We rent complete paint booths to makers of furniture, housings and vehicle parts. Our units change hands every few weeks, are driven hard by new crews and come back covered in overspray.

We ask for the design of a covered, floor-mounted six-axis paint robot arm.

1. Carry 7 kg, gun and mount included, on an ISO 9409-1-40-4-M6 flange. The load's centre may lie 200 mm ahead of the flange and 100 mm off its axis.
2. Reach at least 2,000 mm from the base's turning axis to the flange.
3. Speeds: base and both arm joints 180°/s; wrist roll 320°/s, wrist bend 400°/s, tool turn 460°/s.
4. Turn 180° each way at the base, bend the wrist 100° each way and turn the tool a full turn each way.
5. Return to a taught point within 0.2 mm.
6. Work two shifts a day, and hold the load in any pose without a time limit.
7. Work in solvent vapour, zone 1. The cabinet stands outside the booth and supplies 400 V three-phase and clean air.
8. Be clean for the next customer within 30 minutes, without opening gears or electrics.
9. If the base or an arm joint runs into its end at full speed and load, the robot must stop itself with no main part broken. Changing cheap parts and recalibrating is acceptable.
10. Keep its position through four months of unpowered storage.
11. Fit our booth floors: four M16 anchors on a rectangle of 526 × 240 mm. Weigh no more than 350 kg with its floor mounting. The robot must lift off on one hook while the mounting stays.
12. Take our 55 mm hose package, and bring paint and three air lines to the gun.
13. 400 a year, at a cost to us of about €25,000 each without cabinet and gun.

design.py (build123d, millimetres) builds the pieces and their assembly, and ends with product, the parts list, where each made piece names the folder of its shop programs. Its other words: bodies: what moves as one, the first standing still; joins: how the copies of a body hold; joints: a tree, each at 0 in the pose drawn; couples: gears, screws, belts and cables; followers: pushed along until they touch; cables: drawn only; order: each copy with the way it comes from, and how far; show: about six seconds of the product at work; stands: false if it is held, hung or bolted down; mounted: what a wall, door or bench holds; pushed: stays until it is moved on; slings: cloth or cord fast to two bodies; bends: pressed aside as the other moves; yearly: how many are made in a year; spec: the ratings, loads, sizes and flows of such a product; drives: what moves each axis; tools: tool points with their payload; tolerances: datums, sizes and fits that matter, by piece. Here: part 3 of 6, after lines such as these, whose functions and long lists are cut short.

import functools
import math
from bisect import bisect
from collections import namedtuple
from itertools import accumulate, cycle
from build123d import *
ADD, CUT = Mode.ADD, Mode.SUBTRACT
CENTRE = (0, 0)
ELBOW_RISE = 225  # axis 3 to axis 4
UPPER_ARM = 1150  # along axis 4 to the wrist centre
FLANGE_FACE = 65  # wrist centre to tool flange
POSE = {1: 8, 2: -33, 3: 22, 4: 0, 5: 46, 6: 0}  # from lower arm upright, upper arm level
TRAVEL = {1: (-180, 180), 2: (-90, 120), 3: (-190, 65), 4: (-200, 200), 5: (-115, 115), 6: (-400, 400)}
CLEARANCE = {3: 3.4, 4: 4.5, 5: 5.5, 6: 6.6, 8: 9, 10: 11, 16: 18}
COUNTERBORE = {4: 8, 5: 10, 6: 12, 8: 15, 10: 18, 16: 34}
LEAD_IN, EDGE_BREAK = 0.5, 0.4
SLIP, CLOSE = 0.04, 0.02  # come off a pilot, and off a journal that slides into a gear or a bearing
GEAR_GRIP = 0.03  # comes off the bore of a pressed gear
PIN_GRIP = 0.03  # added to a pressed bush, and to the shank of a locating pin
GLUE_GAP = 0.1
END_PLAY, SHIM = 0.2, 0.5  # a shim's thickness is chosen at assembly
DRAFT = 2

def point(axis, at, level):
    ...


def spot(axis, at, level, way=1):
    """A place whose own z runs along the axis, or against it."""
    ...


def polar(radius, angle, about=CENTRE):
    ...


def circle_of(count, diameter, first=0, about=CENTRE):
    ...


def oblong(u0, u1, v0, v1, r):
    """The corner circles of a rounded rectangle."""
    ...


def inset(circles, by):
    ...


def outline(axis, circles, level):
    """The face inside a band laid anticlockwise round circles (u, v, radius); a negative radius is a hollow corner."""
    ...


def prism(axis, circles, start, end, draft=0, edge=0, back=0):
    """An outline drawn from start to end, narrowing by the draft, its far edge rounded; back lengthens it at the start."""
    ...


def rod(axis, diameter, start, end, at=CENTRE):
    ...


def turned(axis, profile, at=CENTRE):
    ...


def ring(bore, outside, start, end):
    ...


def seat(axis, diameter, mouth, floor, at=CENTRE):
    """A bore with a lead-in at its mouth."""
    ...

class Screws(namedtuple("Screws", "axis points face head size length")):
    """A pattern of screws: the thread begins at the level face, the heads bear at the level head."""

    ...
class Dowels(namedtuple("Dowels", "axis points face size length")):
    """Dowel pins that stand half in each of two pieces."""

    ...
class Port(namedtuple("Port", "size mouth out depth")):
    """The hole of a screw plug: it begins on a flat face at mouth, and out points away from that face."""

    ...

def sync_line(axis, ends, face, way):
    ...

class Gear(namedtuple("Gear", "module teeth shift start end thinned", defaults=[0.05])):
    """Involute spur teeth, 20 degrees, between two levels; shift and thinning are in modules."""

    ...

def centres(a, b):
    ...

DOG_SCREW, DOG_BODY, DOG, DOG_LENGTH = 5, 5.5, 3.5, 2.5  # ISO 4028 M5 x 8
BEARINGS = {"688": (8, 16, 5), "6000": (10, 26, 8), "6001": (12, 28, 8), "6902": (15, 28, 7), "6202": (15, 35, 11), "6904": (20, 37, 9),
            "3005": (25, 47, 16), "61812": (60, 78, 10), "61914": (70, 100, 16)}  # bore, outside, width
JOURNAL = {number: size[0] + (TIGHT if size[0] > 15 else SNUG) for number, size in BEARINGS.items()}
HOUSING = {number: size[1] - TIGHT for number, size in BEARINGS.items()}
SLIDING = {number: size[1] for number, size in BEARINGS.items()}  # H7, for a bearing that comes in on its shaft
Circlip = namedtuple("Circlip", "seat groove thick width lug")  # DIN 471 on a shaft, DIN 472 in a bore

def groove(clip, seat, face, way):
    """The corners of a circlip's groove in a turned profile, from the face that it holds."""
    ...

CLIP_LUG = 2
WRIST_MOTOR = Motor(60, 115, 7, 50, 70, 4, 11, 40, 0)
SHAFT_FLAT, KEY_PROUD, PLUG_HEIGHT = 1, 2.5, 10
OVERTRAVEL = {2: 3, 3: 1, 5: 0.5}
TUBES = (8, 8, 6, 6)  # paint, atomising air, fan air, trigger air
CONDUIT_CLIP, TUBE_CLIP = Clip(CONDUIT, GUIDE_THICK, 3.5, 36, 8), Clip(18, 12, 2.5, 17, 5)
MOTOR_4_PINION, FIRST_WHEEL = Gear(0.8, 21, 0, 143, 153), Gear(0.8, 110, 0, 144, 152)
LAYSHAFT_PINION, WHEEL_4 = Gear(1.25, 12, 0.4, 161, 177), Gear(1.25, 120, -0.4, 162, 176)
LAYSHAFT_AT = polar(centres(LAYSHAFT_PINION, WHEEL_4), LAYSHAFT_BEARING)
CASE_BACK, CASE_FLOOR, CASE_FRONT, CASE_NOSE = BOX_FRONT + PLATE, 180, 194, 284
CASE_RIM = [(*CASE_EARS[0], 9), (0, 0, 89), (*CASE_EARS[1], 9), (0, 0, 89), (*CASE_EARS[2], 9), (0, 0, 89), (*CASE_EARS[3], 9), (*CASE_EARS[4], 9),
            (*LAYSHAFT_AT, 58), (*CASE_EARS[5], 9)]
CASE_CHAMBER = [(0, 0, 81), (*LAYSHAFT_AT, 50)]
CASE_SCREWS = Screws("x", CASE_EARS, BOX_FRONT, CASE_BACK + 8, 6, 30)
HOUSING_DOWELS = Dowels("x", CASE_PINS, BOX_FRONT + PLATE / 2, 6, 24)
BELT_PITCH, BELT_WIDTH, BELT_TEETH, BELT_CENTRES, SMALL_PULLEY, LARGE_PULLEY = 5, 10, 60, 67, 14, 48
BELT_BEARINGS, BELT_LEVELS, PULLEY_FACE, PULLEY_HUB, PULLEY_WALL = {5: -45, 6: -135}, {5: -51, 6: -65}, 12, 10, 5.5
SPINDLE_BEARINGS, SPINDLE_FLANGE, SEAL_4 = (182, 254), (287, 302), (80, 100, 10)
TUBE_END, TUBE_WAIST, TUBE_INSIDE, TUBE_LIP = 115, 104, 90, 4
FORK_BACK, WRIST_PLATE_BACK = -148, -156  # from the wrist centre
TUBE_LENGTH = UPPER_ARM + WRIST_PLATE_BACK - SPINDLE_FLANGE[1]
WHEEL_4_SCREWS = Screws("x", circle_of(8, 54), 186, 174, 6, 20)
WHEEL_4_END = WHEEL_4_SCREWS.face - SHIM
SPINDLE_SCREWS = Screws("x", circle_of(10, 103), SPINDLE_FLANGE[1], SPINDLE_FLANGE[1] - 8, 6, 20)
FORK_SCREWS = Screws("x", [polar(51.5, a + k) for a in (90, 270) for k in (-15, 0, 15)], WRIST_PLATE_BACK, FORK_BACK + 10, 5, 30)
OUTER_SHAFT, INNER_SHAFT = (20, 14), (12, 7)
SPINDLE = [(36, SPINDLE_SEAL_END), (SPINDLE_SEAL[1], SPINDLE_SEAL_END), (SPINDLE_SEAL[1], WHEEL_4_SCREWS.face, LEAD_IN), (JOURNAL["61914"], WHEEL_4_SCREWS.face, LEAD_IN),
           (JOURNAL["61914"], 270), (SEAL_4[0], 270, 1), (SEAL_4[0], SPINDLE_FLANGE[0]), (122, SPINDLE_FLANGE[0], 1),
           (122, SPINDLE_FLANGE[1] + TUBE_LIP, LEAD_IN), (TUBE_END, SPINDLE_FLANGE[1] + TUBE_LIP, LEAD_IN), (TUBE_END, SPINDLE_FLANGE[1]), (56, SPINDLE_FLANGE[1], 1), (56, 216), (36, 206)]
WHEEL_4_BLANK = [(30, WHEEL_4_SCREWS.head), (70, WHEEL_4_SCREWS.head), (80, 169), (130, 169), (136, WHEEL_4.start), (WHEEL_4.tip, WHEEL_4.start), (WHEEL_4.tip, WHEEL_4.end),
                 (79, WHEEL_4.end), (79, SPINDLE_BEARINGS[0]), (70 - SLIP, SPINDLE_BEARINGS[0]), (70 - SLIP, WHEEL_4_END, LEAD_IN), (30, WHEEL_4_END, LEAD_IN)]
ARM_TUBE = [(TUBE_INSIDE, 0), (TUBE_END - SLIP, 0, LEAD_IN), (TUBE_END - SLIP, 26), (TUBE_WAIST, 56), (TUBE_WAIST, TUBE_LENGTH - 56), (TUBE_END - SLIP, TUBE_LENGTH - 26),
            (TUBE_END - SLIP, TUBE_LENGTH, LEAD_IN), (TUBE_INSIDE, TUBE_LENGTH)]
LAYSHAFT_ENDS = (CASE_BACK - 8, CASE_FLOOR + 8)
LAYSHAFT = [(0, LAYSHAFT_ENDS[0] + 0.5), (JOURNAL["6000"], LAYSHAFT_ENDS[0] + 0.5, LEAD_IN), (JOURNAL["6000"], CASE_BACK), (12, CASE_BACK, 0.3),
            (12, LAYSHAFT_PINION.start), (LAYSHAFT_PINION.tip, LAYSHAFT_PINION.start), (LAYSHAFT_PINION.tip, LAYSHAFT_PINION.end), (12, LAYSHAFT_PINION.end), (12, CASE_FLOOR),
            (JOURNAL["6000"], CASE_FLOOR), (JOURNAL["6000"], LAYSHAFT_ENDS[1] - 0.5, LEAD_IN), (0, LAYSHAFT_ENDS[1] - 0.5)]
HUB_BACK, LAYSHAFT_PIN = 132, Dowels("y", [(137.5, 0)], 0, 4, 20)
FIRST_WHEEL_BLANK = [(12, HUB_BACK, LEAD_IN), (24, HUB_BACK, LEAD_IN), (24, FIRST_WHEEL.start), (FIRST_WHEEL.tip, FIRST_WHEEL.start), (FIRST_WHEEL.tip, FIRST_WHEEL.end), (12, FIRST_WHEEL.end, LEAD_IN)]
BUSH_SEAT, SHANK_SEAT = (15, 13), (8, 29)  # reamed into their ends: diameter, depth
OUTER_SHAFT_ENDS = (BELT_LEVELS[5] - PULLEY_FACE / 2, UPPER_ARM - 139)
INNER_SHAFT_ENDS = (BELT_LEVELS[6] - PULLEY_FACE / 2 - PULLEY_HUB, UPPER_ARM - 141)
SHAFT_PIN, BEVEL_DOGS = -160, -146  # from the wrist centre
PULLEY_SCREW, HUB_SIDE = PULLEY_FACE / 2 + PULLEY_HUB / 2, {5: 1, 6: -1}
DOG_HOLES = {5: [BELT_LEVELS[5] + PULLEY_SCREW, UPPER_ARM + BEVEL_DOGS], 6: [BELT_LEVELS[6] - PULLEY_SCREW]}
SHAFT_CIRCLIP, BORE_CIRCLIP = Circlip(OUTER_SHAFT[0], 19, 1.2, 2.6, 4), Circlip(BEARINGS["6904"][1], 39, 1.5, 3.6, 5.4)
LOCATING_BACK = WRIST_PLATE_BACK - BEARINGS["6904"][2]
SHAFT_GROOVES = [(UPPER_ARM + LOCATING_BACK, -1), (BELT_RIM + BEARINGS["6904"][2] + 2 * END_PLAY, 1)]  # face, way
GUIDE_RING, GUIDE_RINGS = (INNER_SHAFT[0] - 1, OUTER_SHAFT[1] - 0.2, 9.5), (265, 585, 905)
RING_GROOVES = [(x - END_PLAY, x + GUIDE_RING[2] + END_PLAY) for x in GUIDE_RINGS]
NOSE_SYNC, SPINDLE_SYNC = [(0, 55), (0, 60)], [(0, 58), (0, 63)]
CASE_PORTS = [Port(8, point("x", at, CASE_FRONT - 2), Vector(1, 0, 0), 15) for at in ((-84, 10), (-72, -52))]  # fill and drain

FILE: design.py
def axis_4_case_outside(stock=0):
    with BuildPart() as part:
        add(prism("x", inset(CASE_RIM, -0.5), CASE_BACK, CASE_BACK + 12, DRAFT, back=stock))
        add(prism("x", inset(CASE_CHAMBER, -7), CASE_BACK + 1, CASE_FRONT, DRAFT, 12))
        add(turned("x", [(0, CASE_FRONT - 1), (138, CASE_FRONT - 1), (122, CASE_FRONT + 9), (116 - stock / 14, CASE_NOSE + stock), (0, CASE_NOSE + stock)]))
    return part.part


def axis_4_case_room(stock=0, prints=0):
    with BuildPart() as part:
        add([prism("x", CASE_CHAMBER, CASE_BACK, CASE_FLOOR, DRAFT, 3, back=prints), rod("x", 92, CASE_BACK, CASE_NOSE + prints)])
    return part.part


def make_axis_4_case():
    bore, width = HOUSING["61914"], BEARINGS["61914"][2]
    with BuildPart() as part:
        add(axis_4_case_outside())
        add(axis_4_case_room(), mode=CUT)
        add([seat("x", bore, CASE_FLOOR, SPINDLE_BEARINGS[0] + width), seat("x", bore, CASE_NOSE, SPINDLE_BEARINGS[1])], mode=CUT)
        add([seat("x", SLIDING["6000"], CASE_FLOOR, LAYSHAFT_ENDS[1] + 0.5, LAYSHAFT_AT), rod("x", 20, CASE_FLOOR, LAYSHAFT_ENDS[1] + 1, LAYSHAFT_AT)], mode=CUT)
        add([sync_line("x", NOSE_SYNC, CASE_NOSE, -1), *(cut for port in CASE_PORTS for cut in (port.hole(), port.face(14, 3)))], mode=CUT)
        add(CASE_SCREWS.holes(60) + HOUSING_DOWELS._replace(face=CASE_BACK).holes(1, 8), mode=CUT)
    return part.part


def make_spindle():
    with BuildPart() as part:
        add(turned("x", SPINDLE))
        add([*WHEEL_4_SCREWS.threads(), *SPINDLE_SCREWS.holes(8), sync_line("x", SPINDLE_SYNC, SPINDLE_FLANGE[0], 1)], mode=CUT)
    return part.part


def make_axis_4_wheel():
    with BuildPart() as part:
        add(turned("x", WHEEL_4_BLANK))
        add(WHEEL_4_SCREWS.holes(), mode=CUT)
        add(WHEEL_4.gaps("x"), mode=CUT)
    return part.part


def make_spindle_shim():
    """Its thickness is chosen at assembly, to take the end play out of the spindle's bearings."""
    with BuildPart() as part:
        add(turned("x", ring(38, 68, WHEEL_4_END, WHEEL_4_SCREWS.face)))
        add(WHEEL_4_SCREWS.holes(), mode=CUT)
    return part.part


def make_layshaft():
    with BuildPart() as part:
        add(turned("x", LAYSHAFT))
        add([LAYSHAFT_PINION.gaps("x"), rod("y", LAYSHAFT_PIN.size, -7, 7, LAYSHAFT_PIN.points[0])], mode=CUT)
    return part.part


def make_layshaft_wheel():
    with BuildPart() as part:
        add(turned("x", FIRST_WHEEL_BLANK))
        add([rod("y", LAYSHAFT_PIN.size, -13, 13, LAYSHAFT_PIN.points[0]), FIRST_WHEEL.gaps("x")], mode=CUT)
    return part.part


def make_motor_4_pinion():
    """Its bore has the flat of the motor's shaft, and is bonded with retaining compound."""
    with BuildPart() as part:
        add(rod("x", MOTOR_4_PINION.tip, MOTOR_4_PINION.start, MOTOR_4_PINION.end))
        add([flatted("x", WRIST_MOTOR.shaft + GLUE_GAP, MOTOR_4_PINION.start, MOTOR_4_PINION.end), MOTOR_4_PINION.gaps("x")], mode=CUT)
    return part.part


def flatted(axis, diameter, start, end):
    return rod(axis, diameter, start, end) - shaft_flat(axis, diameter, start, end)


def make_upper_arm_tube():
    with BuildPart() as part:
        add(turned("x", ARM_TUBE))
        add([Pos(-SPINDLE_FLANGE[1], 0, 0) * hole for hole in SPINDLE_SCREWS.threads()], mode=CUT)
        add([Pos(TUBE_LENGTH - WRIST_PLATE_BACK, 0, 0) * hole for hole in FORK_SCREWS.threads()], mode=CUT)
    return part.part


def make_outer_shaft():
    (outside, bore), (start, end), (bush, depth) = OUTER_SHAFT, OUTER_SHAFT_ENDS, BUSH_SEAT
    with BuildPart() as part:
        add(turned("x", [(bore, start), (outside, start, LEAD_IN), (outside, end, LEAD_IN), (bore, end)]))
        add([seat("x", bush, start, start + depth), *(rod("z", DOG, -11, 11, (x, 0)) for x in DOG_HOLES[5])], mode=CUT)
        add([turned("x", groove(SHAFT_CIRCLIP, outside + 1, *place)) for place in SHAFT_GROOVES], mode=CUT)
    return part.part


def make_inner_shaft():
    (outside, bore), (start, end), (shank, depth) = INNER_SHAFT, INNER_SHAFT_ENDS, SHANK_SEAT
    with BuildPart() as part:
        add(turned("x", [(bore, start), (outside, start, LEAD_IN), (outside, end, LEAD_IN), (bore, end)]))
        add([seat("x", shank, end, end - depth), *(turned("x", ring(GUIDE_RING[0], outside + 1, *ends)) for ends in RING_GROOVES)], mode=CUT)
        add([rod("z", 3, -7, 7, (UPPER_ARM + SHAFT_PIN, 0)), *(rod("z", DOG, -7, 7, (x, 0)) for x in DOG_HOLES[6])], mode=CUT)
    return part.part


def make_shaft_bush():  # sintered bush 12 x 15; the inner shaft floats in it, and its pilot bearing locates it
    with BuildPart() as part:
        add(turned("x", [(12.05, 0), (BUSH_SEAT[0] + PIN_GRIP, 0), (BUSH_SEAT[0] + PIN_GRIP, 12, 0.3), (12.05, 12)]))
    return part.part


@functools.cache
def make_guide_ring():
    bore, outside, width = GUIDE_RING
    with BuildPart() as part:
        add(turned("x", [(bore, 0), (outside, 0, LEAD_IN), (outside, width, LEAD_IN), (bore, width)]))
        add(prism("x", oblong(-0.5, 0.5, 0, outside, 0), 0, width), mode=CUT)
    return part.part


def pitch_radius(teeth):
    return teeth * BELT_PITCH / (2 * math.pi)


@functools.cache
def make_pulley(teeth, bore, turn=0):
    """T5 pulley: the middle of its teeth lies on z = 0, the hub above. The small one has flanges and a set screw, the large one two dog screws."""
    tip, half, hub = pitch_radius(teeth) - 0.5, PULLEY_FACE / 2, bore + 2 * PULLEY_WALL
    with BuildPart() as part:
        with BuildSketch(Plane.XY.offset(-half)):
            Circle(tip)
            with PolarLocations(tip, teeth, turn):
                Polygon((0.3, -1.8), (0.3, 1.8), (-1.95, 0.9), (-1.95, -0.9), align=None, mode=CUT)
        extrude(amount=PULLEY_FACE)
        add(turned("z", [(0, half), (hub, half), (hub, half + PULLEY_HUB - 1), (bore + 4, half + PULLEY_HUB - 1), (bore + 4, half + PULLEY_HUB), (0, half + PULLEY_HUB)]))
        if teeth == SMALL_PULLEY:
            add([rod("z", 2 * tip + 6, side * half, side * (half + 1)) for side in (-1, 1)])
        add([rod("z", bore, -20, 20), rod("x", 4, 0, hub, (0, PULLEY_SCREW)) if teeth == SMALL_PULLEY else rod("y", DOG_SCREW, -hub, hub, (0, PULLEY_SCREW))], mode=CUT)
    return part.part


@functools.cache
def make_timing_belt():
    """T5 belt round the large pulley at the origin and the small one on x."""
    large, small = pitch_radius(LARGE_PULLEY), pitch_radius(SMALL_PULLEY)
    leave = math.acos((large - small) / BELT_CENTRES)
    wrap, run = large * (math.pi - leave), BELT_CENTRES * math.sin(leave)
    stretch = (wrap + run + small * leave) / (BELT_TEETH * BELT_PITCH / 2)
    teeth = []
    for s in (k * BELT_PITCH * stretch for k in range(BELT_TEETH // 2 + 1)):
        on_run = min(max(s - wrap, 0), run)
        angle = math.degrees(math.pi - min(s, wrap) / large - max(s - wrap - run, 0) / small)
        at = polar(small, angle, (BELT_CENTRES, 0)) if on_run == run else polar(on_run, angle - 90, polar(large, angle))
        teeth += [Pos(at[0], side * at[1]) * Rot(0, 0, side * angle) for side in ((1, -1) if at[1] > 0.1 else (1,))]
    with BuildPart() as part:
        with BuildSketch():
            add(outline("z", [(0, 0, large + 0.5), (BELT_CENTRES, 0, small + 0.5)], 0))
            add(outline("z", [(0, 0, large - 0.5), (BELT_CENTRES, 0, small - 0.5)], 0), mode=CUT)
            with Locations(*teeth):
                Polygon((-0.3, -1.4), (-0.3, 1.4), (-1.7, 0.89), (-1.7, -0.89), align=None)
        extrude(amount=BELT_WIDTH / 2, both=True)
    return part.part


# ---------------------------------------------------------------- wrist, under its cover
# From the wrist centre. The cheek at +y holds the train of axis 5, the one at -y that of axis 6; levels are those of the cheek at +y.
WRIST_THINNING = 0.02  # the teeth are hobbed and hardened, where a gear grinder would finish them
WRIST_PINION, IDLER, WRIST_WHEEL = (Gear(1.25, *sizes, WRIST_THINNING) for sizes in ((12, 0.4, 52.5, 68.5), (41, -0.4, 53, 68), (62, 0.4, 53, 68)))
CROSS_AT = (-96, 0)
# The idler stands beside the line from pinion to wheel, on an eccentric pin: turning the pin draws it into both meshes, and takes out their play
IDLER_RISE = math.degrees(math.acos((CROSS_AT[0] ** 2 + centres(IDLER, WRIST_WHEEL) ** 2 - centres(WRIST_PINION, IDLER) ** 2) / (-2 * CROSS_AT[0] * centres(IDLER, WRIST_WHEEL))))
IDLER_AT, ECCENTRIC = polar(centres(IDLER, WRIST_WHEEL), 180 - IDLER_RISE), 1
IDLER_PIN_AT, PINION_TO_IDLER = (IDLER_AT[0] + ECCENTRIC, IDLER_AT[1]), math.degrees(math.atan2(IDLER_AT[1], IDLER_AT[0] - CROSS_AT[0]))
FORK_RADIUS, FORK_GAP, FORK_CROTCH, GEAR_FLOOR, CHEEK, SIDE_COVER = 45, 31, -56, 50, 69, 79
CHEEK_OUTLINE = [(0, 0, FORK_RADIUS), (-66, 8, 33), (-88, 0, 30), (-66, -8, 33)]
FORK_CORE = [(0, 0, FORK_RADIUS), (FORK_SCREWS.head, FORK_RADIUS, 0), (FORK_SCREWS.head, -FORK_RADIUS, 0)]
FORK_CORE_HALF, BEVEL_ROOM, BEVEL_ROOM_END, FORK_PILOT = 36, oblong(-25, 25, -37, 37, 10.5), -60, 88
FORK_SLOT = oblong(FORK_CROTCH, 70, -FORK_GAP, FORK_GAP, 6.5)
GEAR_POCKETS, SHAFT_WAY = [(CENTRE, 83), (IDLER_AT, 56), (CROSS_AT, 30)], 24
SIDE_SCREWS = Screws("y", [(x, side * z) for x, z in ((-99, 21), (-36, 35)) for side in (-1, 1)], CHEEK, CHEEK + 5, 4, 12)
SIDE_DOWEL = Dowels("y", [(-52, -33)], CHEEK, 4, 8)
# Axes 5 and 6 are at zero where a gauge pin, put through the side cover's grease port, drops into the wheel's hole
GAUGE_AT, GAUGE_HOLE = (31, 0), (5, 8)  # diameter, depth
WRIST_PORT = Port(8, point("y", GAUGE_AT, SIDE_COVER), Vector(0, 1, 0), 15)
OTHER_CHEEK = Rot(180, 0, 0)
TILT_BEARING, PINION_BEARING, SEAL_5 = GEAR_FLOOR - BEARINGS["61812"][2], 27, (60, 72, 8)
TILT_HALF, TILT_NOSE, MITRE_ROOM, MITRE_FLOOR = 30, 48, 41, 9.5
TRUNNION, TRUNNION_FLANGE, TRUNNION_SEAT, TRUNNION_PILOT, SLEEVE_PILOT = BEARINGS["61812"][0] - CLOSE, 65, TILT_HALF + SHIM, (20, TILT_HALF - 4), 40
TILT_SIDE = [(TILT_NOSE, -TILT_HALF, 0), (TILT_NOSE, TILT_HALF, 0), (0, 0, TILT_HALF)]
FLANGE_BEARING, CAP_FRONT, SEAL_6 = 30, 55, (30, 40, 7)
TRUNNION_SCREWS = Screws("y", circle_of(6, 36)[1:], TILT_HALF, 41, 5, 20)
TRUNNION_DOWEL = Dowels("y", [(18, 0)], TILT_HALF, 6, 10)
SLEEVE_CIRCLE, SLEEVE_FIRST = 48, 30
SLEEVE_SCREWS = Screws("y", circle_of(6, SLEEVE_CIRCLE, SLEEVE_FIRST), TILT_HALF, 47, 4, 25)
NOSE_SCREWS = Screws("x", circle_of(4, 64, 45), TILT_NOSE, CAP_FRONT + 2, 4, 20)
TOOL_SCREWS = Screws("x", circle_of(4, 40, 45), FLANGE_FACE, FLANGE_FACE + 12, 6, 20)  # ISO 9409-1-40-4-M6
TOOL_DOWEL = Dowels("x", [(0, 20)], FLANGE_FACE, 6, 10)
Bevel = namedtuple("Bevel", "module teeth mate face")
BEVEL_5, BEVEL_6, MITRE = Bevel(1.25, 18, 54, 9), Bevel(1, 15, 45, 7), Bevel(2, 18, 18, 8)

MITRE_TURN = 180 / MITRE.teeth
BEVEL_SEAT, MITRE_SEAT = (13, 25), (14, 23)  # a shim on each seat's shoulder sets the gear's mesh
BEVEL_SHIM, MITRE_SHIM, WHEEL_SCREW = (10, 16, SHIM), (14, 20, SHIM), 20.5  # DIN 988
BEVEL_BORE, MITRE_BORE = BEVEL_SHIM[0], MITRE_SHIM[0]

WRIST_PLATE = [(32, -168, LEAD_IN), (TUBE_INSIDE - 0.3, -168, 1), (TUBE_INSIDE - 0.3, WRIST_PLATE_BACK), (TUBE_END, WRIST_PLATE_BACK), (TUBE_END, FORK_BACK), (FORK_PILOT - SLIP, FORK_BACK),
               (FORK_PILOT - SLIP, FORK_BACK + 3, LEAD_IN), (HOUSING["6904"], FORK_BACK + 3, LEAD_IN), *groove(BORE_CIRCLIP, HOUSING["6904"], WRIST_PLATE_BACK, 1)[::-1],
               (HOUSING["6904"], LOCATING_BACK), (32, LOCATING_BACK)]
PINION_NECK, COVER_BEARING_END = PINION_BEARING + 10, CHEEK + BEARINGS["6000"][2]
PINION_SHAFT = [(0, BEVEL_SEAT[0]), (BEVEL_BORE - CLOSE, BEVEL_SEAT[0], LEAD_IN), (BEVEL_BORE - CLOSE, BEVEL_SEAT[1]), (JOURNAL["6001"], BEVEL_SEAT[1], 0.3),
                (JOURNAL["6001"], PINION_BEARING + 8), (15, PINION_BEARING + 8), (15, PINION_NECK), (12, PINION_NECK), (12, WRIST_PINION.start),
                (WRIST_PINION.tip, WRIST_PINION.start), (WRIST_PINION.tip, WRIST_PINION.end), (12, WRIST_PINION.end), (12, CHEEK),
                (JOURNAL["6000"], CHEEK), (JOURNAL["6000"], COVER_BEARING_END - 0.5, LEAD_IN), (0, COVER_BEARING_END - 0.5)]
IDLER_BEARINGS = [IDLER.start + k * BEARINGS["6902"][2] for k in range(3)]  # where each of the two begins, and where the second ends
IDLER_BLANK = [(HOUSING["6902"], IDLER.start, LEAD_IN), (IDLER.tip, IDLER.start), (IDLER.tip, IDLER.end), (24, IDLER.end), (24, IDLER_BEARINGS[2]), (HOUSING["6902"], IDLER_BEARINGS[2])]
PIN_SEAT, PIN_COLLAR, PIN_FLATS, PIN_JOURNAL_END = 12, 22, 10, CHEEK - 0.5
IDLER_SCREW = Screws("y", [IDLER_PIN_AT], GEAR_FLOOR - 8.5, CHEEK + 3, 5, 40)
IDLER_PIN = [(CLEARANCE[5], IDLER_SCREW.face + 0.5), (PIN_SEAT - CLOSE, IDLER_SCREW.face + 0.5, LEAD_IN), (PIN_SEAT - CLOSE, GEAR_FLOOR), (PIN_COLLAR, GEAR_FLOOR),
             (PIN_COLLAR, PIN_JOURNAL_END), (PIN_SEAT - CLOSE, PIN_JOURNAL_END), (PIN_SEAT - CLOSE, IDLER_SCREW.head, 0.3), (CLEARANCE[5], IDLER_SCREW.head)]
PIN_JOURNAL = [(0, IDLER.start - 1), (18, IDLER.start - 1), (18, IDLER.start), (BEARINGS["6902"][0] - CLOSE, IDLER.start), (BEARINGS["6902"][0] - CLOSE, PIN_JOURNAL_END, 0.3),
               (0, PIN_JOURNAL_END)]
IDLER_SPACER = ring(15.2, 18, IDLER_BEARINGS[2], CHEEK - END_PLAY)
TILT_WHEEL = [(0, TRUNNION_PILOT[1] + 1), (TRUNNION_PILOT[0] - CLOSE, TRUNNION_PILOT[1] + 1, LEAD_IN), (TRUNNION_PILOT[0] - CLOSE, TRUNNION_SEAT), (TRUNNION, TRUNNION_SEAT, 1),
              (TRUNNION, GEAR_FLOOR), (TRUNNION_FLANGE, GEAR_FLOOR), (TRUNNION_FLANGE, WRIST_WHEEL.start), (WRIST_WHEEL.tip, WRIST_WHEEL.start),
              (WRIST_WHEEL.tip, WRIST_WHEEL.end), (50, WRIST_WHEEL.end, LEAD_IN), (50, TRUNNION_SCREWS.head), (0, TRUNNION_SCREWS.head)]
SLEEVE_ENDS, SLEEVE_BORE = (MITRE_SEAT[1], WRIST_WHEEL.start - 1), SLIDING["6202"]
SLEEVE_LANDS = (SLEEVE_ENDS[0] + BEARINGS["6202"][2], SLEEVE_ENDS[1] - BEARINGS["6202"][2])
TRUNNION_SLEEVE = [(SLEEVE_BORE, SLEEVE_ENDS[0], 0.3), (SLEEVE_PILOT - CLOSE, SLEEVE_ENDS[0], LEAD_IN), (SLEEVE_PILOT - CLOSE, TILT_HALF), (TRUNNION, TILT_HALF, 1), (TRUNNION, GEAR_FLOOR),
                   (TRUNNION_FLANGE, GEAR_FLOOR), (TRUNNION_FLANGE, SLEEVE_ENDS[1], 0.3), (SLEEVE_BORE, SLEEVE_ENDS[1], 0.3), (SLEEVE_BORE, SLEEVE_LANDS[1]), (30, SLEEVE_LANDS[1]),
                   (30, SLEEVE_LANDS[0]), (SLEEVE_BORE, SLEEVE_LANDS[0])]
KEY_HOLES, CROSS_GAUGE_AT = circle_of(6, SLEEVE_CIRCLE, SLEEVE_FIRST - MITRE_TURN), polar(GAUGE_AT[0], -MITRE_TURN)  # the sleeve's screws go in through the cross wheel
CROSS_WHEEL = [(0, MITRE_SEAT[0]), (MITRE_BORE, MITRE_SEAT[0], LEAD_IN), (MITRE_BORE, MITRE_SEAT[1]), (JOURNAL["6202"], MITRE_SEAT[1], 0.2), (JOURNAL["6202"], SLEEVE_ENDS[1]),
               (20, SLEEVE_ENDS[1]), (20, WRIST_WHEEL.start), (WRIST_WHEEL.tip, WRIST_WHEEL.start), (WRIST_WHEEL.tip, WRIST_WHEEL.end), (0, WRIST_WHEEL.end)]
CIRCLIP = Circlip(BEARINGS["3005"][0], 23.9, 1.2, 2.6, 4.4)
TOOL_FLANGE = [(0, MITRE_SEAT[0]), (MITRE_BORE, MITRE_SEAT[0], LEAD_IN), (MITRE_BORE, MITRE_SEAT[1]), (JOURNAL["3005"], MITRE_SEAT[1], 1),
               *groove(CIRCLIP, JOURNAL["3005"], FLANGE_BEARING, -1)[::-1], (JOURNAL["3005"], FLANGE_BEARING + 16),
               (SEAL_6[0], FLANGE_BEARING + 16, LEAD_IN), (SEAL_6[0], CAP_FRONT + 1), (50, CAP_FRONT + 1, LEAD_IN),
               (50, FLANGE_FACE, LEAD_IN), (25, FLANGE_FACE, LEAD_IN), (25, FLANGE_FACE - 6), (0, FLANGE_FACE - 6)]


def bevel_gear(module, teeth, mate, face, hub):
    """A straight bevel gear with its apex at the origin and its body along z; hub is the profile behind the teeth."""
    cone, reach = math.atan2(teeth, mate), module * math.hypot(teeth, mate) / 2
    shift = 0.3 * ((teeth < mate) - (teeth > mate))
    virtual = Gear(module, teeth / math.cos(cone), shift, 0, 0, 0.01)  # lapped in pairs
    heights = [module * (shift + h) for h in (-1.25, -0.5, 0.2, 0.9)]

    def heel(height):
        return 2 * (reach * math.sin(cone) + height * math.cos(cone)), reach * math.cos(cone) - height * math.sin(cone)

    def ray(height, turn, side):
        diameter, level = heel(height)
        half = virtual.half_tooth(module * virtual.teeth / 2 + height) / math.cos(cone)
        return Vector(*polar(diameter / 2 / level, turn + side * half), 1)

    rays = [ray(h, 360 * k / teeth, side) for k in range(teeth) for side in (-1, 1) for h in heights[::-side]]
    outer, inner = heel(heights[-1] + 0.2), heel(heights[0] - module)
    toes = [(d * (1 - face / reach), z * (1 - face / reach)) for d, z in (heel(heights[0] - 0.3), outer)]
    with BuildPart() as part:
        loft([Face(Wire.make_polygon([r * level for r in rays])) for level in (toes[1][1] - 1, inner[1])], ruled=True)
        add(turned("z", [(0, toes[0][1]), *toes, outer, inner, (0, inner[1])]), mode=Mode.INTERSECT)
        add(turned("z", [(0, inner[1]), inner, *hub]))
    return part.part


def bevel_wheel(pair):
    with BuildPart() as part:
        add(bevel_gear(pair.module, pair.mate, pair.teeth, pair.face, [(20, 16), (20, BEVEL_SEAT[1] - SHIM, LEAD_IN), (0, BEVEL_SEAT[1] - SHIM)]))
        add([flatted("z", BEVEL_BORE, 0, 30), rod("x", 4, 0, 11, (0, WHEEL_SCREW))], mode=CUT)
    return part.part


def make_axis_5_bevel_wheel():
    return bevel_wheel(BEVEL_5)


def make_axis_6_bevel_wheel():
    return bevel_wheel(BEVEL_6)


BEVEL_SCREW, PILOT_BEARING = CROSS_AT[0] - BEVEL_DOGS, 38  # from the apex


def make_axis_5_bevel_pinion():
    with BuildPart() as part:
        add(bevel_gear(*BEVEL_5, [(30, 37), (30, 58), (25, 58), (25, 60), (0, 60)]))
        add(turned("z", [(0, 0), (10.6, 0), (10.6, PILOT_BEARING), (HOUSING["688"], PILOT_BEARING), (HOUSING["688"], PILOT_BEARING + 5),
                         (OUTER_SHAFT[0], PILOT_BEARING + 5), (OUTER_SHAFT[0], 60), (0, 60)]), mode=CUT)
        add(rod("y", DOG_SCREW, -20, 20, (0, BEVEL_SCREW)), mode=CUT)
    return part.part


def make_axis_6_bevel_pinion():
    with BuildPart() as part:
        add(bevel_gear(*BEVEL_6, [(13, 24), (13, 25.4), (10, 25.4), (10, PILOT_BEARING), (JOURNAL["688"], PILOT_BEARING), (JOURNAL["688"], PILOT_BEARING + 6),
                                  (8, PILOT_BEARING + 7), (8, 72, LEAD_IN), (0, 72)]))
        add(rod("y", 3, -5, 5, (0, CROSS_AT[0] - SHAFT_PIN)), mode=CUT)
    return part.part


@functools.cache
def make_mitre_gear():
    with BuildPart() as part:
        add(bevel_gear(*MITRE, [(MITRE_SHIM[1], MITRE_SEAT[1] - SHIM), (0, MITRE_SEAT[1] - SHIM)]))
        add(flatted("z", MITRE_BORE - GEAR_GRIP, 0, 30), mode=CUT)
    return part.part


def make_wrist_plate():
    with BuildPart() as part:
        add(turned("x", WRIST_PLATE))
        add(FORK_SCREWS.holes(), mode=CUT)
    return part.part


def make_wrist_fork():
    cheek = [*(rod("y", d, GEAR_FLOOR, CHEEK, at) for at, d in GEAR_POCKETS), seat("y", HOUSING["61812"], GEAR_FLOOR, TILT_BEARING), seat("y", SEAL_5[1], TILT_BEARING, 20),
             seat("y", SLIDING["6001"], GEAR_FLOOR, PINION_BEARING, CROSS_AT), rod("y", SHAFT_WAY, 20, GEAR_FLOOR, CROSS_AT),
             seat("y", PIN_SEAT, GEAR_FLOOR, IDLER_SCREW.face, IDLER_PIN_AT), *IDLER_SCREW.threads(), *SIDE_SCREWS.threads(), *SIDE_DOWEL.holes(-1)]
    with BuildPart() as part:
        add([prism("y", FORK_CORE, -FORK_CORE_HALF, FORK_CORE_HALF), prism("y", CHEEK_OUTLINE, -CHEEK, CHEEK), rod("x", TUBE_END, FORK_BACK, FORK_SCREWS.head)])
        add(prism("z", FORK_SLOT, -50, 50), mode=CUT)
        add([prism("x", BEVEL_ROOM, FORK_BACK, BEVEL_ROOM_END), seat("x", FORK_PILOT, FORK_BACK, FORK_BACK + 4), *FORK_SCREWS.holes()], mode=CUT)
        add(cheek + [OTHER_CHEEK * cut for cut in cheek], mode=CUT)
    return part.part


@functools.cache
def make_wrist_side_cover():
    with BuildPart() as part:
        add(prism("y", CHEEK_OUTLINE, CHEEK, SIDE_COVER))
        add([seat("y", SLIDING["6000"], CHEEK, COVER_BEARING_END + END_PLAY, CROSS_AT), rod("y", 20, CHEEK, COVER_BEARING_END + 0.5, CROSS_AT),
             seat("y", PIN_SEAT, CHEEK, COVER_BEARING_END + 0.5, IDLER_PIN_AT)], mode=CUT)
        add([*SIDE_SCREWS.holes(6), seat("y", SIDE_DOWEL.size, CHEEK, SIDE_COVER, SIDE_DOWEL.points[0]), rod("y", WRIST_PORT.size, CHEEK, SIDE_COVER, GAUGE_AT)], mode=CUT)
    return part.part


def shaft_flat(axis, diameter, start, end):
    return prism(axis, oblong(diameter / 2 - SHAFT_FLAT, diameter, -diameter, diameter, 0), start, end)


@functools.cache
def make_wrist_pinion_shaft():
    with BuildPart() as part:
        add(turned("y", PINION_SHAFT))
        add([WRIST_PINION.gaps("y"), shaft_flat("y", BEVEL_BORE - CLOSE, *BEVEL_SEAT)], mode=CUT)
    return part.part


@functools.cache
def make_idler():
    with BuildPart() as part:
        add(turned("y", IDLER_BLANK))
        add(IDLER.gaps("y"), mode=CUT)
    return part.part


@functools.cache
def make_idler_pin():
    with BuildPart() as part:
        add(turned("y", IDLER_PIN))
        add(rod("y", 2 * PIN_COLLAR, PIN_JOURNAL[0][1], PIN_JOURNAL_END) - turned("y", PIN_JOURNAL, (-ECCENTRIC, 0)), mode=CUT)
        add([Rot(0, turn, 0) * prism("y", oblong(PIN_FLATS / 2, PIN_SEAT, -PIN_SEAT, PIN_SEAT, 0), CHEEK, IDLER_SCREW.head) for turn in (0, 180)], mode=CUT)
    return part.part


@functools.cache
def make_idler_spacer():
    with BuildPart() as part:
        add(turned("y", IDLER_SPACER))
    return part.part


def make_tilt_wheel():
    with BuildPart() as part:
        add(turned("y", TILT_WHEEL))
        add([*TRUNNION_SCREWS.holes(), *TRUNNION_DOWEL._replace(face=TRUNNION_SEAT).holes(1), rod("y", GAUGE_HOLE[0], WRIST_WHEEL.end - GAUGE_HOLE[1], WRIST_WHEEL.end, GAUGE_AT)], mode=CUT)
        add(WRIST_WHEEL.gaps("y"), mode=CUT)
    return part.part


def make_trunnion_shim():
    """Takes the end play out of the two tilt bearings."""
    with BuildPart() as part:
        add(turned("y", ring(TRUNNION_PILOT[0] + 0.5, 58, TILT_HALF, TRUNNION_SEAT)))
        add([*TRUNNION_SCREWS.holes(), rod("y", CLEARANCE[TRUNNION_DOWEL.size], TILT_HALF, TRUNNION_SEAT, TRUNNION_DOWEL.points[0])], mode=CUT)
    return part.part


def make_cross_wheel():
    with BuildPart() as part:
        add(turned("y", CROSS_WHEEL))
        add([shaft_flat("y", MITRE_BORE, *MITRE_SEAT), rod("y", GAUGE_HOLE[0], WRIST_WHEEL.start, WRIST_WHEEL.end, CROSS_GAUGE_AT)], mode=CUT)
        add([rod("y", COUNTERBORE[4], WRIST_WHEEL.start, WRIST_WHEEL.end, p) for p in KEY_HOLES], mode=CUT)
        add(WRIST_WHEEL.gaps("y"), mode=CUT)
    return part.part


def make_trunnion_sleeve():
    """Piloted in the tilt housing and screwed tight to its face; it carries the cross wheel's bearings."""
    with BuildPart() as part:
        add(turned("y", TRUNNION_SLEEVE))
        add(SLEEVE_SCREWS.holes(6), mode=CUT)
    return part.part


def make_tilt_housing():
    with BuildPart() as part:
        add(prism("y", TILT_SIDE, -TILT_HALF, TILT_HALF))
        add([seat("x", HOUSING["3005"], TILT_NOSE, FLANGE_BEARING), rod("x", MITRE_ROOM, MITRE_FLOOR, TILT_NOSE), seat("y", TRUNNION_PILOT[0], TILT_HALF, TRUNNION_PILOT[1])], mode=CUT)
        add([OTHER_CHEEK * cut for cut in (seat("y", SLEEVE_PILOT, TILT_HALF, MITRE_FLOOR), *SLEEVE_SCREWS.threads())], mode=CUT)
        add(TRUNNION_SCREWS.threads() + TRUNNION_DOWEL.holes(-1) + NOSE_SCREWS.threads(), mode=CUT)
    return part.part


def make_nose_cap():
    with BuildPart() as part:
        add(prism("x", oblong(-TILT_HALF, TILT_HALF, -TILT_HALF, TILT_HALF, 3), TILT_NOSE, CAP_FRONT))
        add(turned("x", [(0, FLANGE_BEARING + 16), (BEARINGS["3005"][1] - SLIP, FLANGE_BEARING + 16), (BEARINGS["3005"][1] - SLIP, TILT_NOSE), (0, TILT_NOSE)]))
        add([seat("x", SEAL_6[1], CAP_FRONT, FLANGE_BEARING), *NOSE_SCREWS.holes()], mode=CUT)
    return part.part


def make_tool_flange():
    with BuildPart() as part:
        add(turned("x", TOOL_FLANGE))
        add(shaft_flat("x", MITRE_BORE, *MITRE_SEAT), mode=CUT)
        add([*TOOL_SCREWS.threads(FLANGE_FACE - CAP_FRONT), seat("x", TOOL_DOWEL.size, FLANGE_FACE, CAP_FRONT, TOOL_DOWEL.points[0])], mode=CUT)
    return part.part


TILT_DAMPER_THICK, TILT_DAMPER_CREST = 20, 7


@functools.cache
def make_tilt_damper():
    """Two lie side by side in the fork's crotch. Just past each end of the travel a flank of the tilt housing lies flat on their roof, and can sink 5 degrees into it."""
    lean = math.radians(TRAVEL[5][1] + OVERTRAVEL[5] - 90)
    roof = [(-TILT_HALF / math.cos(lean) - abs(z) * math.tan(lean), z, 0) for z in (-TILT_HALF, -TILT_DAMPER_CREST, TILT_DAMPER_CREST, TILT_HALF)]
    with BuildPart() as part:
        add(prism("y", [(FORK_CROTCH, -TILT_HALF, 0), *roof, (FORK_CROTCH, TILT_HALF, 0)], 0, TILT_DAMPER_THICK))
    return part.part


# ---------------------------------------------------------------- gun mount
ADAPTER_FACE, ADAPTER_RIM, ADAPTER_FLARE, BRACKET_HALF = 94, 90, (74, 86.5), 7.5
BRACKET_HOLES = [(ADAPTER_FACE + 21, 13 * k - 4) for k in range(4)]
GUN_ADAPTER = [(0, FLANGE_FACE - 4), (25 - SLIP, FLANGE_FACE - 4, LEAD_IN), (25 - SLIP, FLANGE_FACE), (50, FLANGE_FACE), (50, ADAPTER_FLARE[0]), (ADAPTER_RIM, ADAPTER_FLARE[1]),
               (ADAPTER_RIM, ADAPTER_FACE, 1), (0, ADAPTER_FACE)]
BRACKET_SCREWS = Screws("x", [(0, -2), (0, 32)], ADAPTER_FACE, ADAPTER_FACE - 6, 6, 16)
GUN = Pos(245, 0, 28) * Rot(0, -45, 0)  # the gun and the bracket's end
GUN_BOLT = 14
GUN_SCREWS = Screws("y", [polar(GUN_BOLT, a, (GUN.position.X, GUN.position.Z)) for a in (45, 225)], BRACKET_HALF, -BRACKET_HALF, 6, 25)
GUN_WIDTH, GUN_TIP = 44, 92
TUBE_CLIP_SCREW = Screws("y", [(140, -7)], BRACKET_HALF, BRACKET_HALF + CLIP_LUG, TUBE_CLIP.screw, 10)


def make_gun_adapter():
    with BuildPart() as part:
        add(turned("x", GUN_ADAPTER))
        add(TOOL_SCREWS.holes(20) + TOOL_DOWEL.holes(1) + BRACKET_SCREWS.holes(30), mode=CUT)
    return part.part


def make_gun_bracket():
    with BuildPart() as part:
        add(prism("y", [(ADAPTER_FACE, -16, 0), (226, 0, 16), (*GUN_SCREWS.points[0], 17), (205, 74, -30), (ADAPTER_FACE, 44, 0)], -BRACKET_HALF, BRACKET_HALF))
        add(BRACKET_SCREWS.threads() + TUBE_CLIP_SCREW.threads() + GUN_SCREWS.holes() + [rod("y", 5, -BRACKET_HALF, BRACKET_HALF, p) for p in BRACKET_HOLES], mode=CUT)
    return part.part


GUN_PORTS = [(x, z) for x in (12, -12) for z in (-9, 9)]


def make_spray_gun():
    middle = (BRACKET_HALF + GUN_WIDTH / 2, 0)
    with BuildPart() as part:
        add(prism("x", oblong(BRACKET_HALF, BRACKET_HALF + GUN_WIDTH, -GUN_WIDTH / 2, GUN_WIDTH / 2, 4), -30, 36))
        add(turned("x", [(0, -76), (18, -76, 1), (18, -60), (40, -60, 3), (40, -30), (32, -30), (32, 56), (42, 56, 1), (42, 74, 2), (28, 74), (22, 80), (0, 80)], middle))
        add([turned("x", [(0, 74), (11, 74), (7, GUN_TIP), (0, GUN_TIP)], (middle[0], z)) for z in (-13, 13)])
        add([rod("y", 14, GUN_WIDTH, BRACKET_HALF + GUN_WIDTH + 14, p) for p in GUN_PORTS])
        add([GUN.inverse() * hole for hole in GUN_SCREWS.threads()], mode=CUT)
    return part.part


# ---------------------------------------------------------------- sleeves
# Each sleeve is two panels of knitted cloth, sewn together along its outline. A row crosses the sleeve from seam to seam:
# (x, z) of one seam, (x, z) of the other, depth of the near panel, depth of the far panel, fullness (2: an ellipse).
# A fold runs through three places (x, z), and has a height and a half width.
CLOTH = 1
COLLAR = 20  # foam
BAND_NET, WRIST_NET = (8, 16), (10, 40)  # step between rows, places across
LOWER_SEAM, ELBOW_SPLIT = 228, 115  # y of the lower sleeve's seam, and of the plane in which it meets the hood
LOWER_MOUTH = (-268, 72, 108)
LOWER_SLEEVE = [(LOWER_MOUTH[0], LOWER_MOUTH[2] + rise, LOWER_MOUTH[1], LOWER_MOUTH[2] + rise, 62, 66, 3) for rise in (0, COLLAR)] + [
    (-325, 165, 60, 165, 64, 68, 3), (-388, 208, 44, 215, 70, 72, 2.8), (-458, 298, -14, 320, 78, 100, 2.6), (-544, 418, -115, 450, 86, 132, 2.6),
    (-600, 505, -205, 555, 100, 146, 2.8), (-640, 580, -272, 628, 124, 148, 3), (-652, 660, -320, 675, 128, 140, 3.4), (-645, 740, -358, 745, 130, 118, 4),
    (-622, 800, -376, 800, 122, 88, 3.6), (-590, 836, -404, 836, 84, 56, 2.8), (-520, 874, -468, 874, 16, 14, 2)]
LOWER_FOLDS = [((-520, 560), (-400, 400), (-235, 150), 11, 27), ((-370, 470), (-270, 300), (-190, 140), 7, 18), ((-300, 580), (-205, 400), (-130, 150), 9, 19),
               ((-215, 480), (-130, 330), (-70, 150), 7, 17), ((-110, 380), (-35, 260), (10, 145), 7, 17), ((-290, 250), (-250, 190), (-225, 135), 5, 15),
               ((-480, 530), (-390, 530), (-290, 570), 6, 19), ((-455, 545), (-440, 530), (-425, 505), 7, 17),
               ((-610, 590), (-535, 555), (-450, 530), 16, 36)]  # the last lies over the arm conduit
BAND = [(256, 109), (276, 109), (296, 102), (312, 90)]  # x, radius
HOOD = [(-136, -276, -88, -276, 22, 22, 2), (-160, -236, -58, -240, 66, 84, 2.4), (-183, -175, -4, -186, 122, 136, 3.2), (-197, -110, 62, -128, 146, 145, 4),
        (-197, -50, 112, -72, 154, 156, 4.4), (-186, 24, 129, -16, 156, 160, 4.6), (-166, 124, 127, 36, 152, 152, 4.6), (-132, 228, 126, 72, 148, 120, 4.4),
        (-66, 299, 142, 99, 146, 108, 4.2), (35, 321, 172, 109, 154, 108, 4), (130, 325, 204, 113, 162, 108, 3.2),
        (205, 329, 232, 115, 132, 108, 2.4), (BAND[0][0], ELBOW_RISE + BAND[0][1], BAND[0][0], ELBOW_RISE - BAND[0][1], BAND[0][1], BAND[0][1], 2)]
HOOD_FOLDS = [((-110, 150), (20, 160), (115, 105), 10, 16), ((-90, 115), (10, 118), (112, 75), 8, 14), ((-100, 75), (5, 66), (115, 48), 8, 14),
              ((-105, 35), (0, 18), (118, 15), 9, 14), ((-100, -10), (5, -30), (118, -14), 8, 14), ((-110, -85), (-10, -80), (105, -42), 10, 15),
              ((-120, -165), (-30, -130), (80, -80), 10, 16), ((-60, 170), (-112, 30), (-85, -120), 7, 18), ((-150, 120), (-160, -60), (-125, -230), 8, 18),
              ((-60, 255), (10, 215), (95, 140), 7, 15), ((10, 290), (60, 235), (120, 150), 6, 15), ((-110, 205), (-30, 192), (50, 165), 6, 14),
              ((150, 300), (185, 230), (205, 150), 4, 17)]
CUFF, CUFF_SEAT = (1032, 88), (968, 85)  # x, radius
UPPER_SLEEVE = [(x, top, x, bottom, depth, depth, full) for x, top, bottom, depth, full in [
    (BAND[-1][0], ELBOW_RISE + BAND[-1][1], ELBOW_RISE - BAND[-1][1], BAND[-1][1], 2), (345, 305, 104, 84, 2.2), (385, 303, 78, 80, 2.4), (470, 302, 64, 78, 2.5),
    (570, 305, 62, 76, 2.5), (655, 291, 71, 74, 2.6), (745, 297, 96, 74, 2.5), (800, 291, 104, 73, 2.5), (868, 296, 113, 75, 2.4), (915, 300, 134, 77, 2.3),
    (945, 307, 143, 82, 2.1), *((x, ELBOW_RISE + r, ELBOW_RISE - r, r, 2) for x, r in (CUFF_SEAT, (1000, CUFF[1] - 1), CUFF))]]
UPPER_FOLDS = [((325, 285), (470, 262), (620, 280), 8, 14), ((325, 270), (500, 205), (690, 240), 11, 15), ((330, 245), (520, 160), (750, 280), 11, 15),
               ((330, 205), (520, 115), (760, 195), 10, 15), ((345, 150), (500, 85), (700, 115), 6, 14), ((660, 130), (765, 190), (760, 292), 9, 15),
               ((740, 125), (860, 180), (950, 292), 9, 16), ((850, 135), (930, 190), (1005, 285), 8, 15), ((790, 285), (820, 245), (880, 235), 5, 14),
               ((996, 150), (1008, 225), (1002, 305), 5, 14)]
BAND_ROWS = [(x, r, x, -r, r, r, 2) for x, r in BAND]
WRIST_COLLAR, WRIST_MOUTH = (-182, 70), (87, 50)  # x, radius: on axis 4, and on axis 6


def tilted(x, z):
    """A place beside axis 4 as seen from axis 6: the wrist cover is cut on the bias, square to its mouth."""
    return polar(z, POSE[5] + 90, polar(x, POSE[5]))


WRIST_COVER = [(*tilted(*row[:2]), *tilted(*row[2:4]), row[4], row[4], row[5]) for row in [
    *((WRIST_COLLAR[0] + x, WRIST_COLLAR[1], WRIST_COLLAR[0] + x, -WRIST_COLLAR[1], WRIST_COLLAR[1], 2) for x in (-80, COLLAR)),
    (-135, 74, -135, -67, 79, 2.1), (-110, 79, -108, -57, 86, 2.6), (-62, 87, -72, -61, 91, 3.7), (0, 68, -42, -67, 90, 3.6), (36, 60, -18, -79, 89, 3.4),
    (60, 34, 4, -85, 87, 3)]] + [(x, WRIST_MOUTH[1], x, -WRIST_MOUTH[1], WRIST_MOUTH[1], WRIST_MOUTH[1], 2) for x in (WRIST_MOUTH[0] - 10, WRIST_MOUTH[0])]
WRIST_FOLDS = [(tilted(8, 90), tilted(-28, 0), tilted(-52, -90), 6, 9)]  # the piped seam
COVER_STUDS = [(22, 18), (25, 22), (20, 32), (23, 14)]  # row and place across the near panel


def even(rows, step):
    """Rows at even steps, on curves that pass through the given ones and never overshoot them."""
    gaps = [max(math.dist(a[:2], b[:2]), math.dist(a[2:4], b[2:4]), abs(a[4] - b[4])) for a, b in zip(rows, rows[1:])]
    rates = [[(v - u) / h for u, v in zip(a, b)] for a, b, h in zip(rows, rows[1:], gaps)]
    slopes = [rates[0], *([2 * p * q / (p + q) if p * q > 0 else 0 for p, q in zip(a, b)] for a, b in zip(rates, rates[1:])), rates[-1]]
    run, out = [0, *accumulate(gaps)], []
    count = round(run[-1] / step)
    for s in (run[-1] * i / count for i in range(count + 1)):
        k = min(bisect(run, s), len(gaps)) - 1
        t, h = (s - run[k]) / gaps[k], gaps[k]
        out.append([(1 + 2 * t) * (1 - t) ** 2 * a + t * (1 - t) ** 2 * h * p + t * t * (3 - 2 * t) * b + t * t * (t - 1) * h * q
                    for a, b, p, q in zip(rows[k], rows[k + 1], slopes[k], slopes[k + 1])])
    return out


def arch(row, side, count):
    """Evenly spaced places across one panel at a row; side is -1 for the near panel and 1 for the far one."""
    a, b, depth, full = Vector(row[0], 0, row[1]), Vector(row[2], 0, row[3]), row[4 + (side > 0)], row[6]
    half, fine = (b - a).length / 2, []
    for c, s in (polar(1, k / 2) for k in range(361)):
        reach = (abs(c) ** full + abs(s) ** full) ** (-1 / full)
        fine.append((half * (1 - c * reach), depth * s * reach))
    run, places = [0, *accumulate(map(math.dist, fine, fine[1:]))], []
    for s in (run[-1] * j / count for j in range(count + 1)):
        k = min(bisect(run, s), len(fine) - 1) - 1
        across, out = (p + (q - p) * (s - run[k]) / (run[k + 1] - run[k]) for p, q in zip(fine[k], fine[k + 1]))
        places.append(a + (b - a) * (across / 2 / half) + Vector(0, side * out, 0))
    return places


def fold_height(x, z, folds):
    total = 0
    for a, m, b, height, width in folds:
        t = 0.5
        for _ in range(6):  # the nearest place on the fold
            here = [p * (1 - t) * (1 - 2 * t) + 4 * q * t * (1 - t) + r * t * (2 * t - 1) for p, q, r in zip(a, m, b)]
            way = [p * (4 * t - 3) + q * (4 - 8 * t) + r * (4 * t - 1) for p, q, r in zip(a, m, b)]
            t = min(max(t + ((x - here[0]) * way[0] + (z - here[1]) * way[1]) / (way[0] ** 2 + way[1] ** 2), 0), 1)
        total += (height * (1 - (2 * t - 1) ** 4) ** 2 * math.exp(-(math.dist((x, z), here) / width) ** 2)) ** 2
    return math.sqrt(total)


def cloth_lines(rows, folds, side, step=12, count=32):
    """For each row of a panel, the places on its outside and on its inside."""
    rows = even(rows, step)
    net = [[p + Vector(0, fold_height(p.X, p.Z, folds) * math.tanh(p.Y / 40) ** 3, 0) for p in arch(row, side, count)] for row in rows]
    lines = []
    for i, line in enumerate(net):
        square, inside = (line[-1] - line[0]).cross(Vector(0, side, 0)).normalized(), []
        for j, p in enumerate(line):
            across = line[j + 1] - line[j - 1] if 0 < j < count else Vector(0, side if j == 0 else -side, 0)
            inward, onward = across.cross(square).normalized(), net[min(i + 1, len(net) - 1)][j] - net[max(i - 1, 0)][j]
            inside.append(p + inward * CLOTH * math.hypot(1, onward.dot(inward) / onward.dot(square)))
        lines.append((line, inside))
    return lines


def through(places):
    return Edge.make_spline(places, parameters=list(range(len(places))))


def panel(lines):
    return Solid.make_loft([Wire([through(out), Edge.make_line(out[-1], inner[-1]), through(inner[::-1]), Edge.make_line(inner[0], out[0])]) for out, inner in lines], ruled=True)


def make_lower_sleeve_near():
    with BuildPart() as part:
        add(panel(cloth_lines(LOWER_SLEEVE, LOWER_FOLDS, -1)))
        split(bisect_by=Plane(spot("y", CENTRE, ELBOW_SPLIT + 1 - LOWER_SEAM)))  # opening for the elbow hub
    return part.part


def make_lower_sleeve_far():
    with BuildPart() as part:
        add(panel(cloth_lines(LOWER_SLEEVE, LOWER_FOLDS, 1)))
    return part.part


def make_elbow_hood_near():
    with BuildPart() as part:
        add(panel(cloth_lines(HOOD, HOOD_FOLDS, -1)))
    return part.part


def make_elbow_hood_far():
    with BuildPart() as part:
        add(panel(cloth_lines(HOOD, [], 1)))
        split(bisect_by=Plane(spot("y", CENTRE, ELBOW_SPLIT - 1, -1)))  # opening for the elbow hub
    return part.part


@functools.cache
def make_sleeve_band():
    with BuildPart() as part:
        add(panel(cloth_lines(BAND_ROWS, [], -1, *BAND_NET)))
    return part.part


def make_upper_sleeve_near():
    with BuildPart() as part:
        add(panel(cloth_lines(UPPER_SLEEVE, UPPER_FOLDS, -1)))
    return part.part


def make_upper_sleeve_far():
    with BuildPart() as part:
        add(panel(cloth_lines(UPPER_SLEEVE, UPPER_FOLDS, 1)))
    return part.part


def wrist_cover(side):
    x, radius = WRIST_COLLAR
    with BuildPart() as part:
        add(panel(cloth_lines(WRIST_COVER, WRIST_FOLDS, side, *WRIST_NET)))
        split(bisect_by=Plane(spot("x", CENTRE, tilted(x, radius)[0])))
        split(bisect_by=Plane(spot("z", CENTRE, tilted(x, -radius)[1])))
    return part.part


def make_wrist_cover_near():
    return wrist_cover(-1)


def make_wrist_cover_far():
    return wrist_cover(1)


@functools.cache
def make_cover_stud():
    with BuildPart() as part:
        add(turned("z", [(0, 0), (10, 0), (10, 2.5, 1.5), (0, 2.5)]))
    return part.part


def stud_places():
    net = [outside for outside, _ in cloth_lines(WRIST_COVER, WRIST_FOLDS, -1, *WRIST_NET)]
    return [Location(Plane(net[i][j], z_dir=(net[i][j + 1] - net[i][j - 1]).cross(net[i + 1][j] - net[i - 1][j]))) for i, j in COVER_STUDS]


# Foam collars hold the sleeves off the arm and guide the gun's tubes
BAND_WAYS, WRIST_WAYS = [polar(82, -72 - 12 * k) for k in range(len(TUBES))], [polar(75, -54 - 7 * k) for k in range(len(TUBES))]
TIE_AT, TIE_WAYS = -300, [polar((TUBE_WAIST + d) / 2 + 0.2, -45 - 9 * k) for k, d in enumerate(TUBES)]  # from the wrist centre


def make_lower_sleeve_collar():
    rear, front, level = LOWER_MOUTH
    mouth = (rear + CLOTH, level, front - CLOTH, level, *(depth - CLOTH for depth in LOWER_SLEEVE[0][4:6]), LOWER_SLEEVE[0][6])
    with BuildPart() as part:
        extrude(Face(Wire([through(arch(mouth, side, 32)) for side in (-1, 1)])), COLLAR, dir=(0, 0, 1))
        add(prism("z", [(12, -18, 30), (12, 18, 30), (-204, 18, 30), (-227, 0, 30), (-204, -18, 30)], level, level + COLLAR), mode=CUT)
        add(prism("z", oblong(rear - 1, -222, -0.5, 0.5, 0), level, level + COLLAR), mode=CUT)  # slit, to open it round the arm
    return part.part


def make_band_collar():
    with BuildPart() as part:
        add(turned("x", ring(116, 2 * (BAND[0][1] - CLOTH), BAND[0][0], BAND[0][0] + COLLAR)))
        add(prism("x", [(*BAND_WAYS[k], 9) for k in (0, -1)], BAND[0][0], BAND[0][0] + COLLAR), mode=CUT)
    return part.part


def make_wrist_collar():
    with BuildPart() as part:
        add(turned("x", ring(TUBE_END - 1, 2 * (WRIST_COLLAR[1] - CLOTH), WRIST_COLLAR[0], WRIST_COLLAR[0] + COLLAR)))
    return part.part


def make_cuff_collar():
    """Closes the gap between wrist cover and upper sleeve, whose cuff rides on it."""
    x, radius = WRIST_COLLAR
    with BuildPart() as part:
        add(turned("x", ring(2 * radius, 2 * (CUFF_SEAT[1] - CLOTH) - 1, x, x + COLLAR)))
        add(prism("x", [(*WRIST_WAYS[k], 5.5) for k in (0, -1)], x, x + COLLAR), mode=CUT)
    return part.part


def make_tube_tie():
    held = [(0, 0, TUBE_WAIST / 2), *((*TIE_WAYS[k], TUBES[k] / 2 + 0.2) for k in (3, 1, 0))]
    with BuildPart() as part:
        add([prism("x", inset(held, -1.5), -3.8, 3.8), prism("x", oblong(TUBE_WAIST / 2, TUBE_WAIST / 2 + 8, -5, 5, 1), -6, 6)])
        add(prism("x", held, -6, 6), mode=CUT)
    return part.part

CUFF_HALF, CUFF_NECK, CUFF_FLATS, CUFF_FLARE = 28, 59, 48, (68, 83.5)
CUFF_WINDOW = oblong(NOSE_SCREWS.head, 70.5, -14, 14, 0)  # the neck's walls end on it with a land of 2
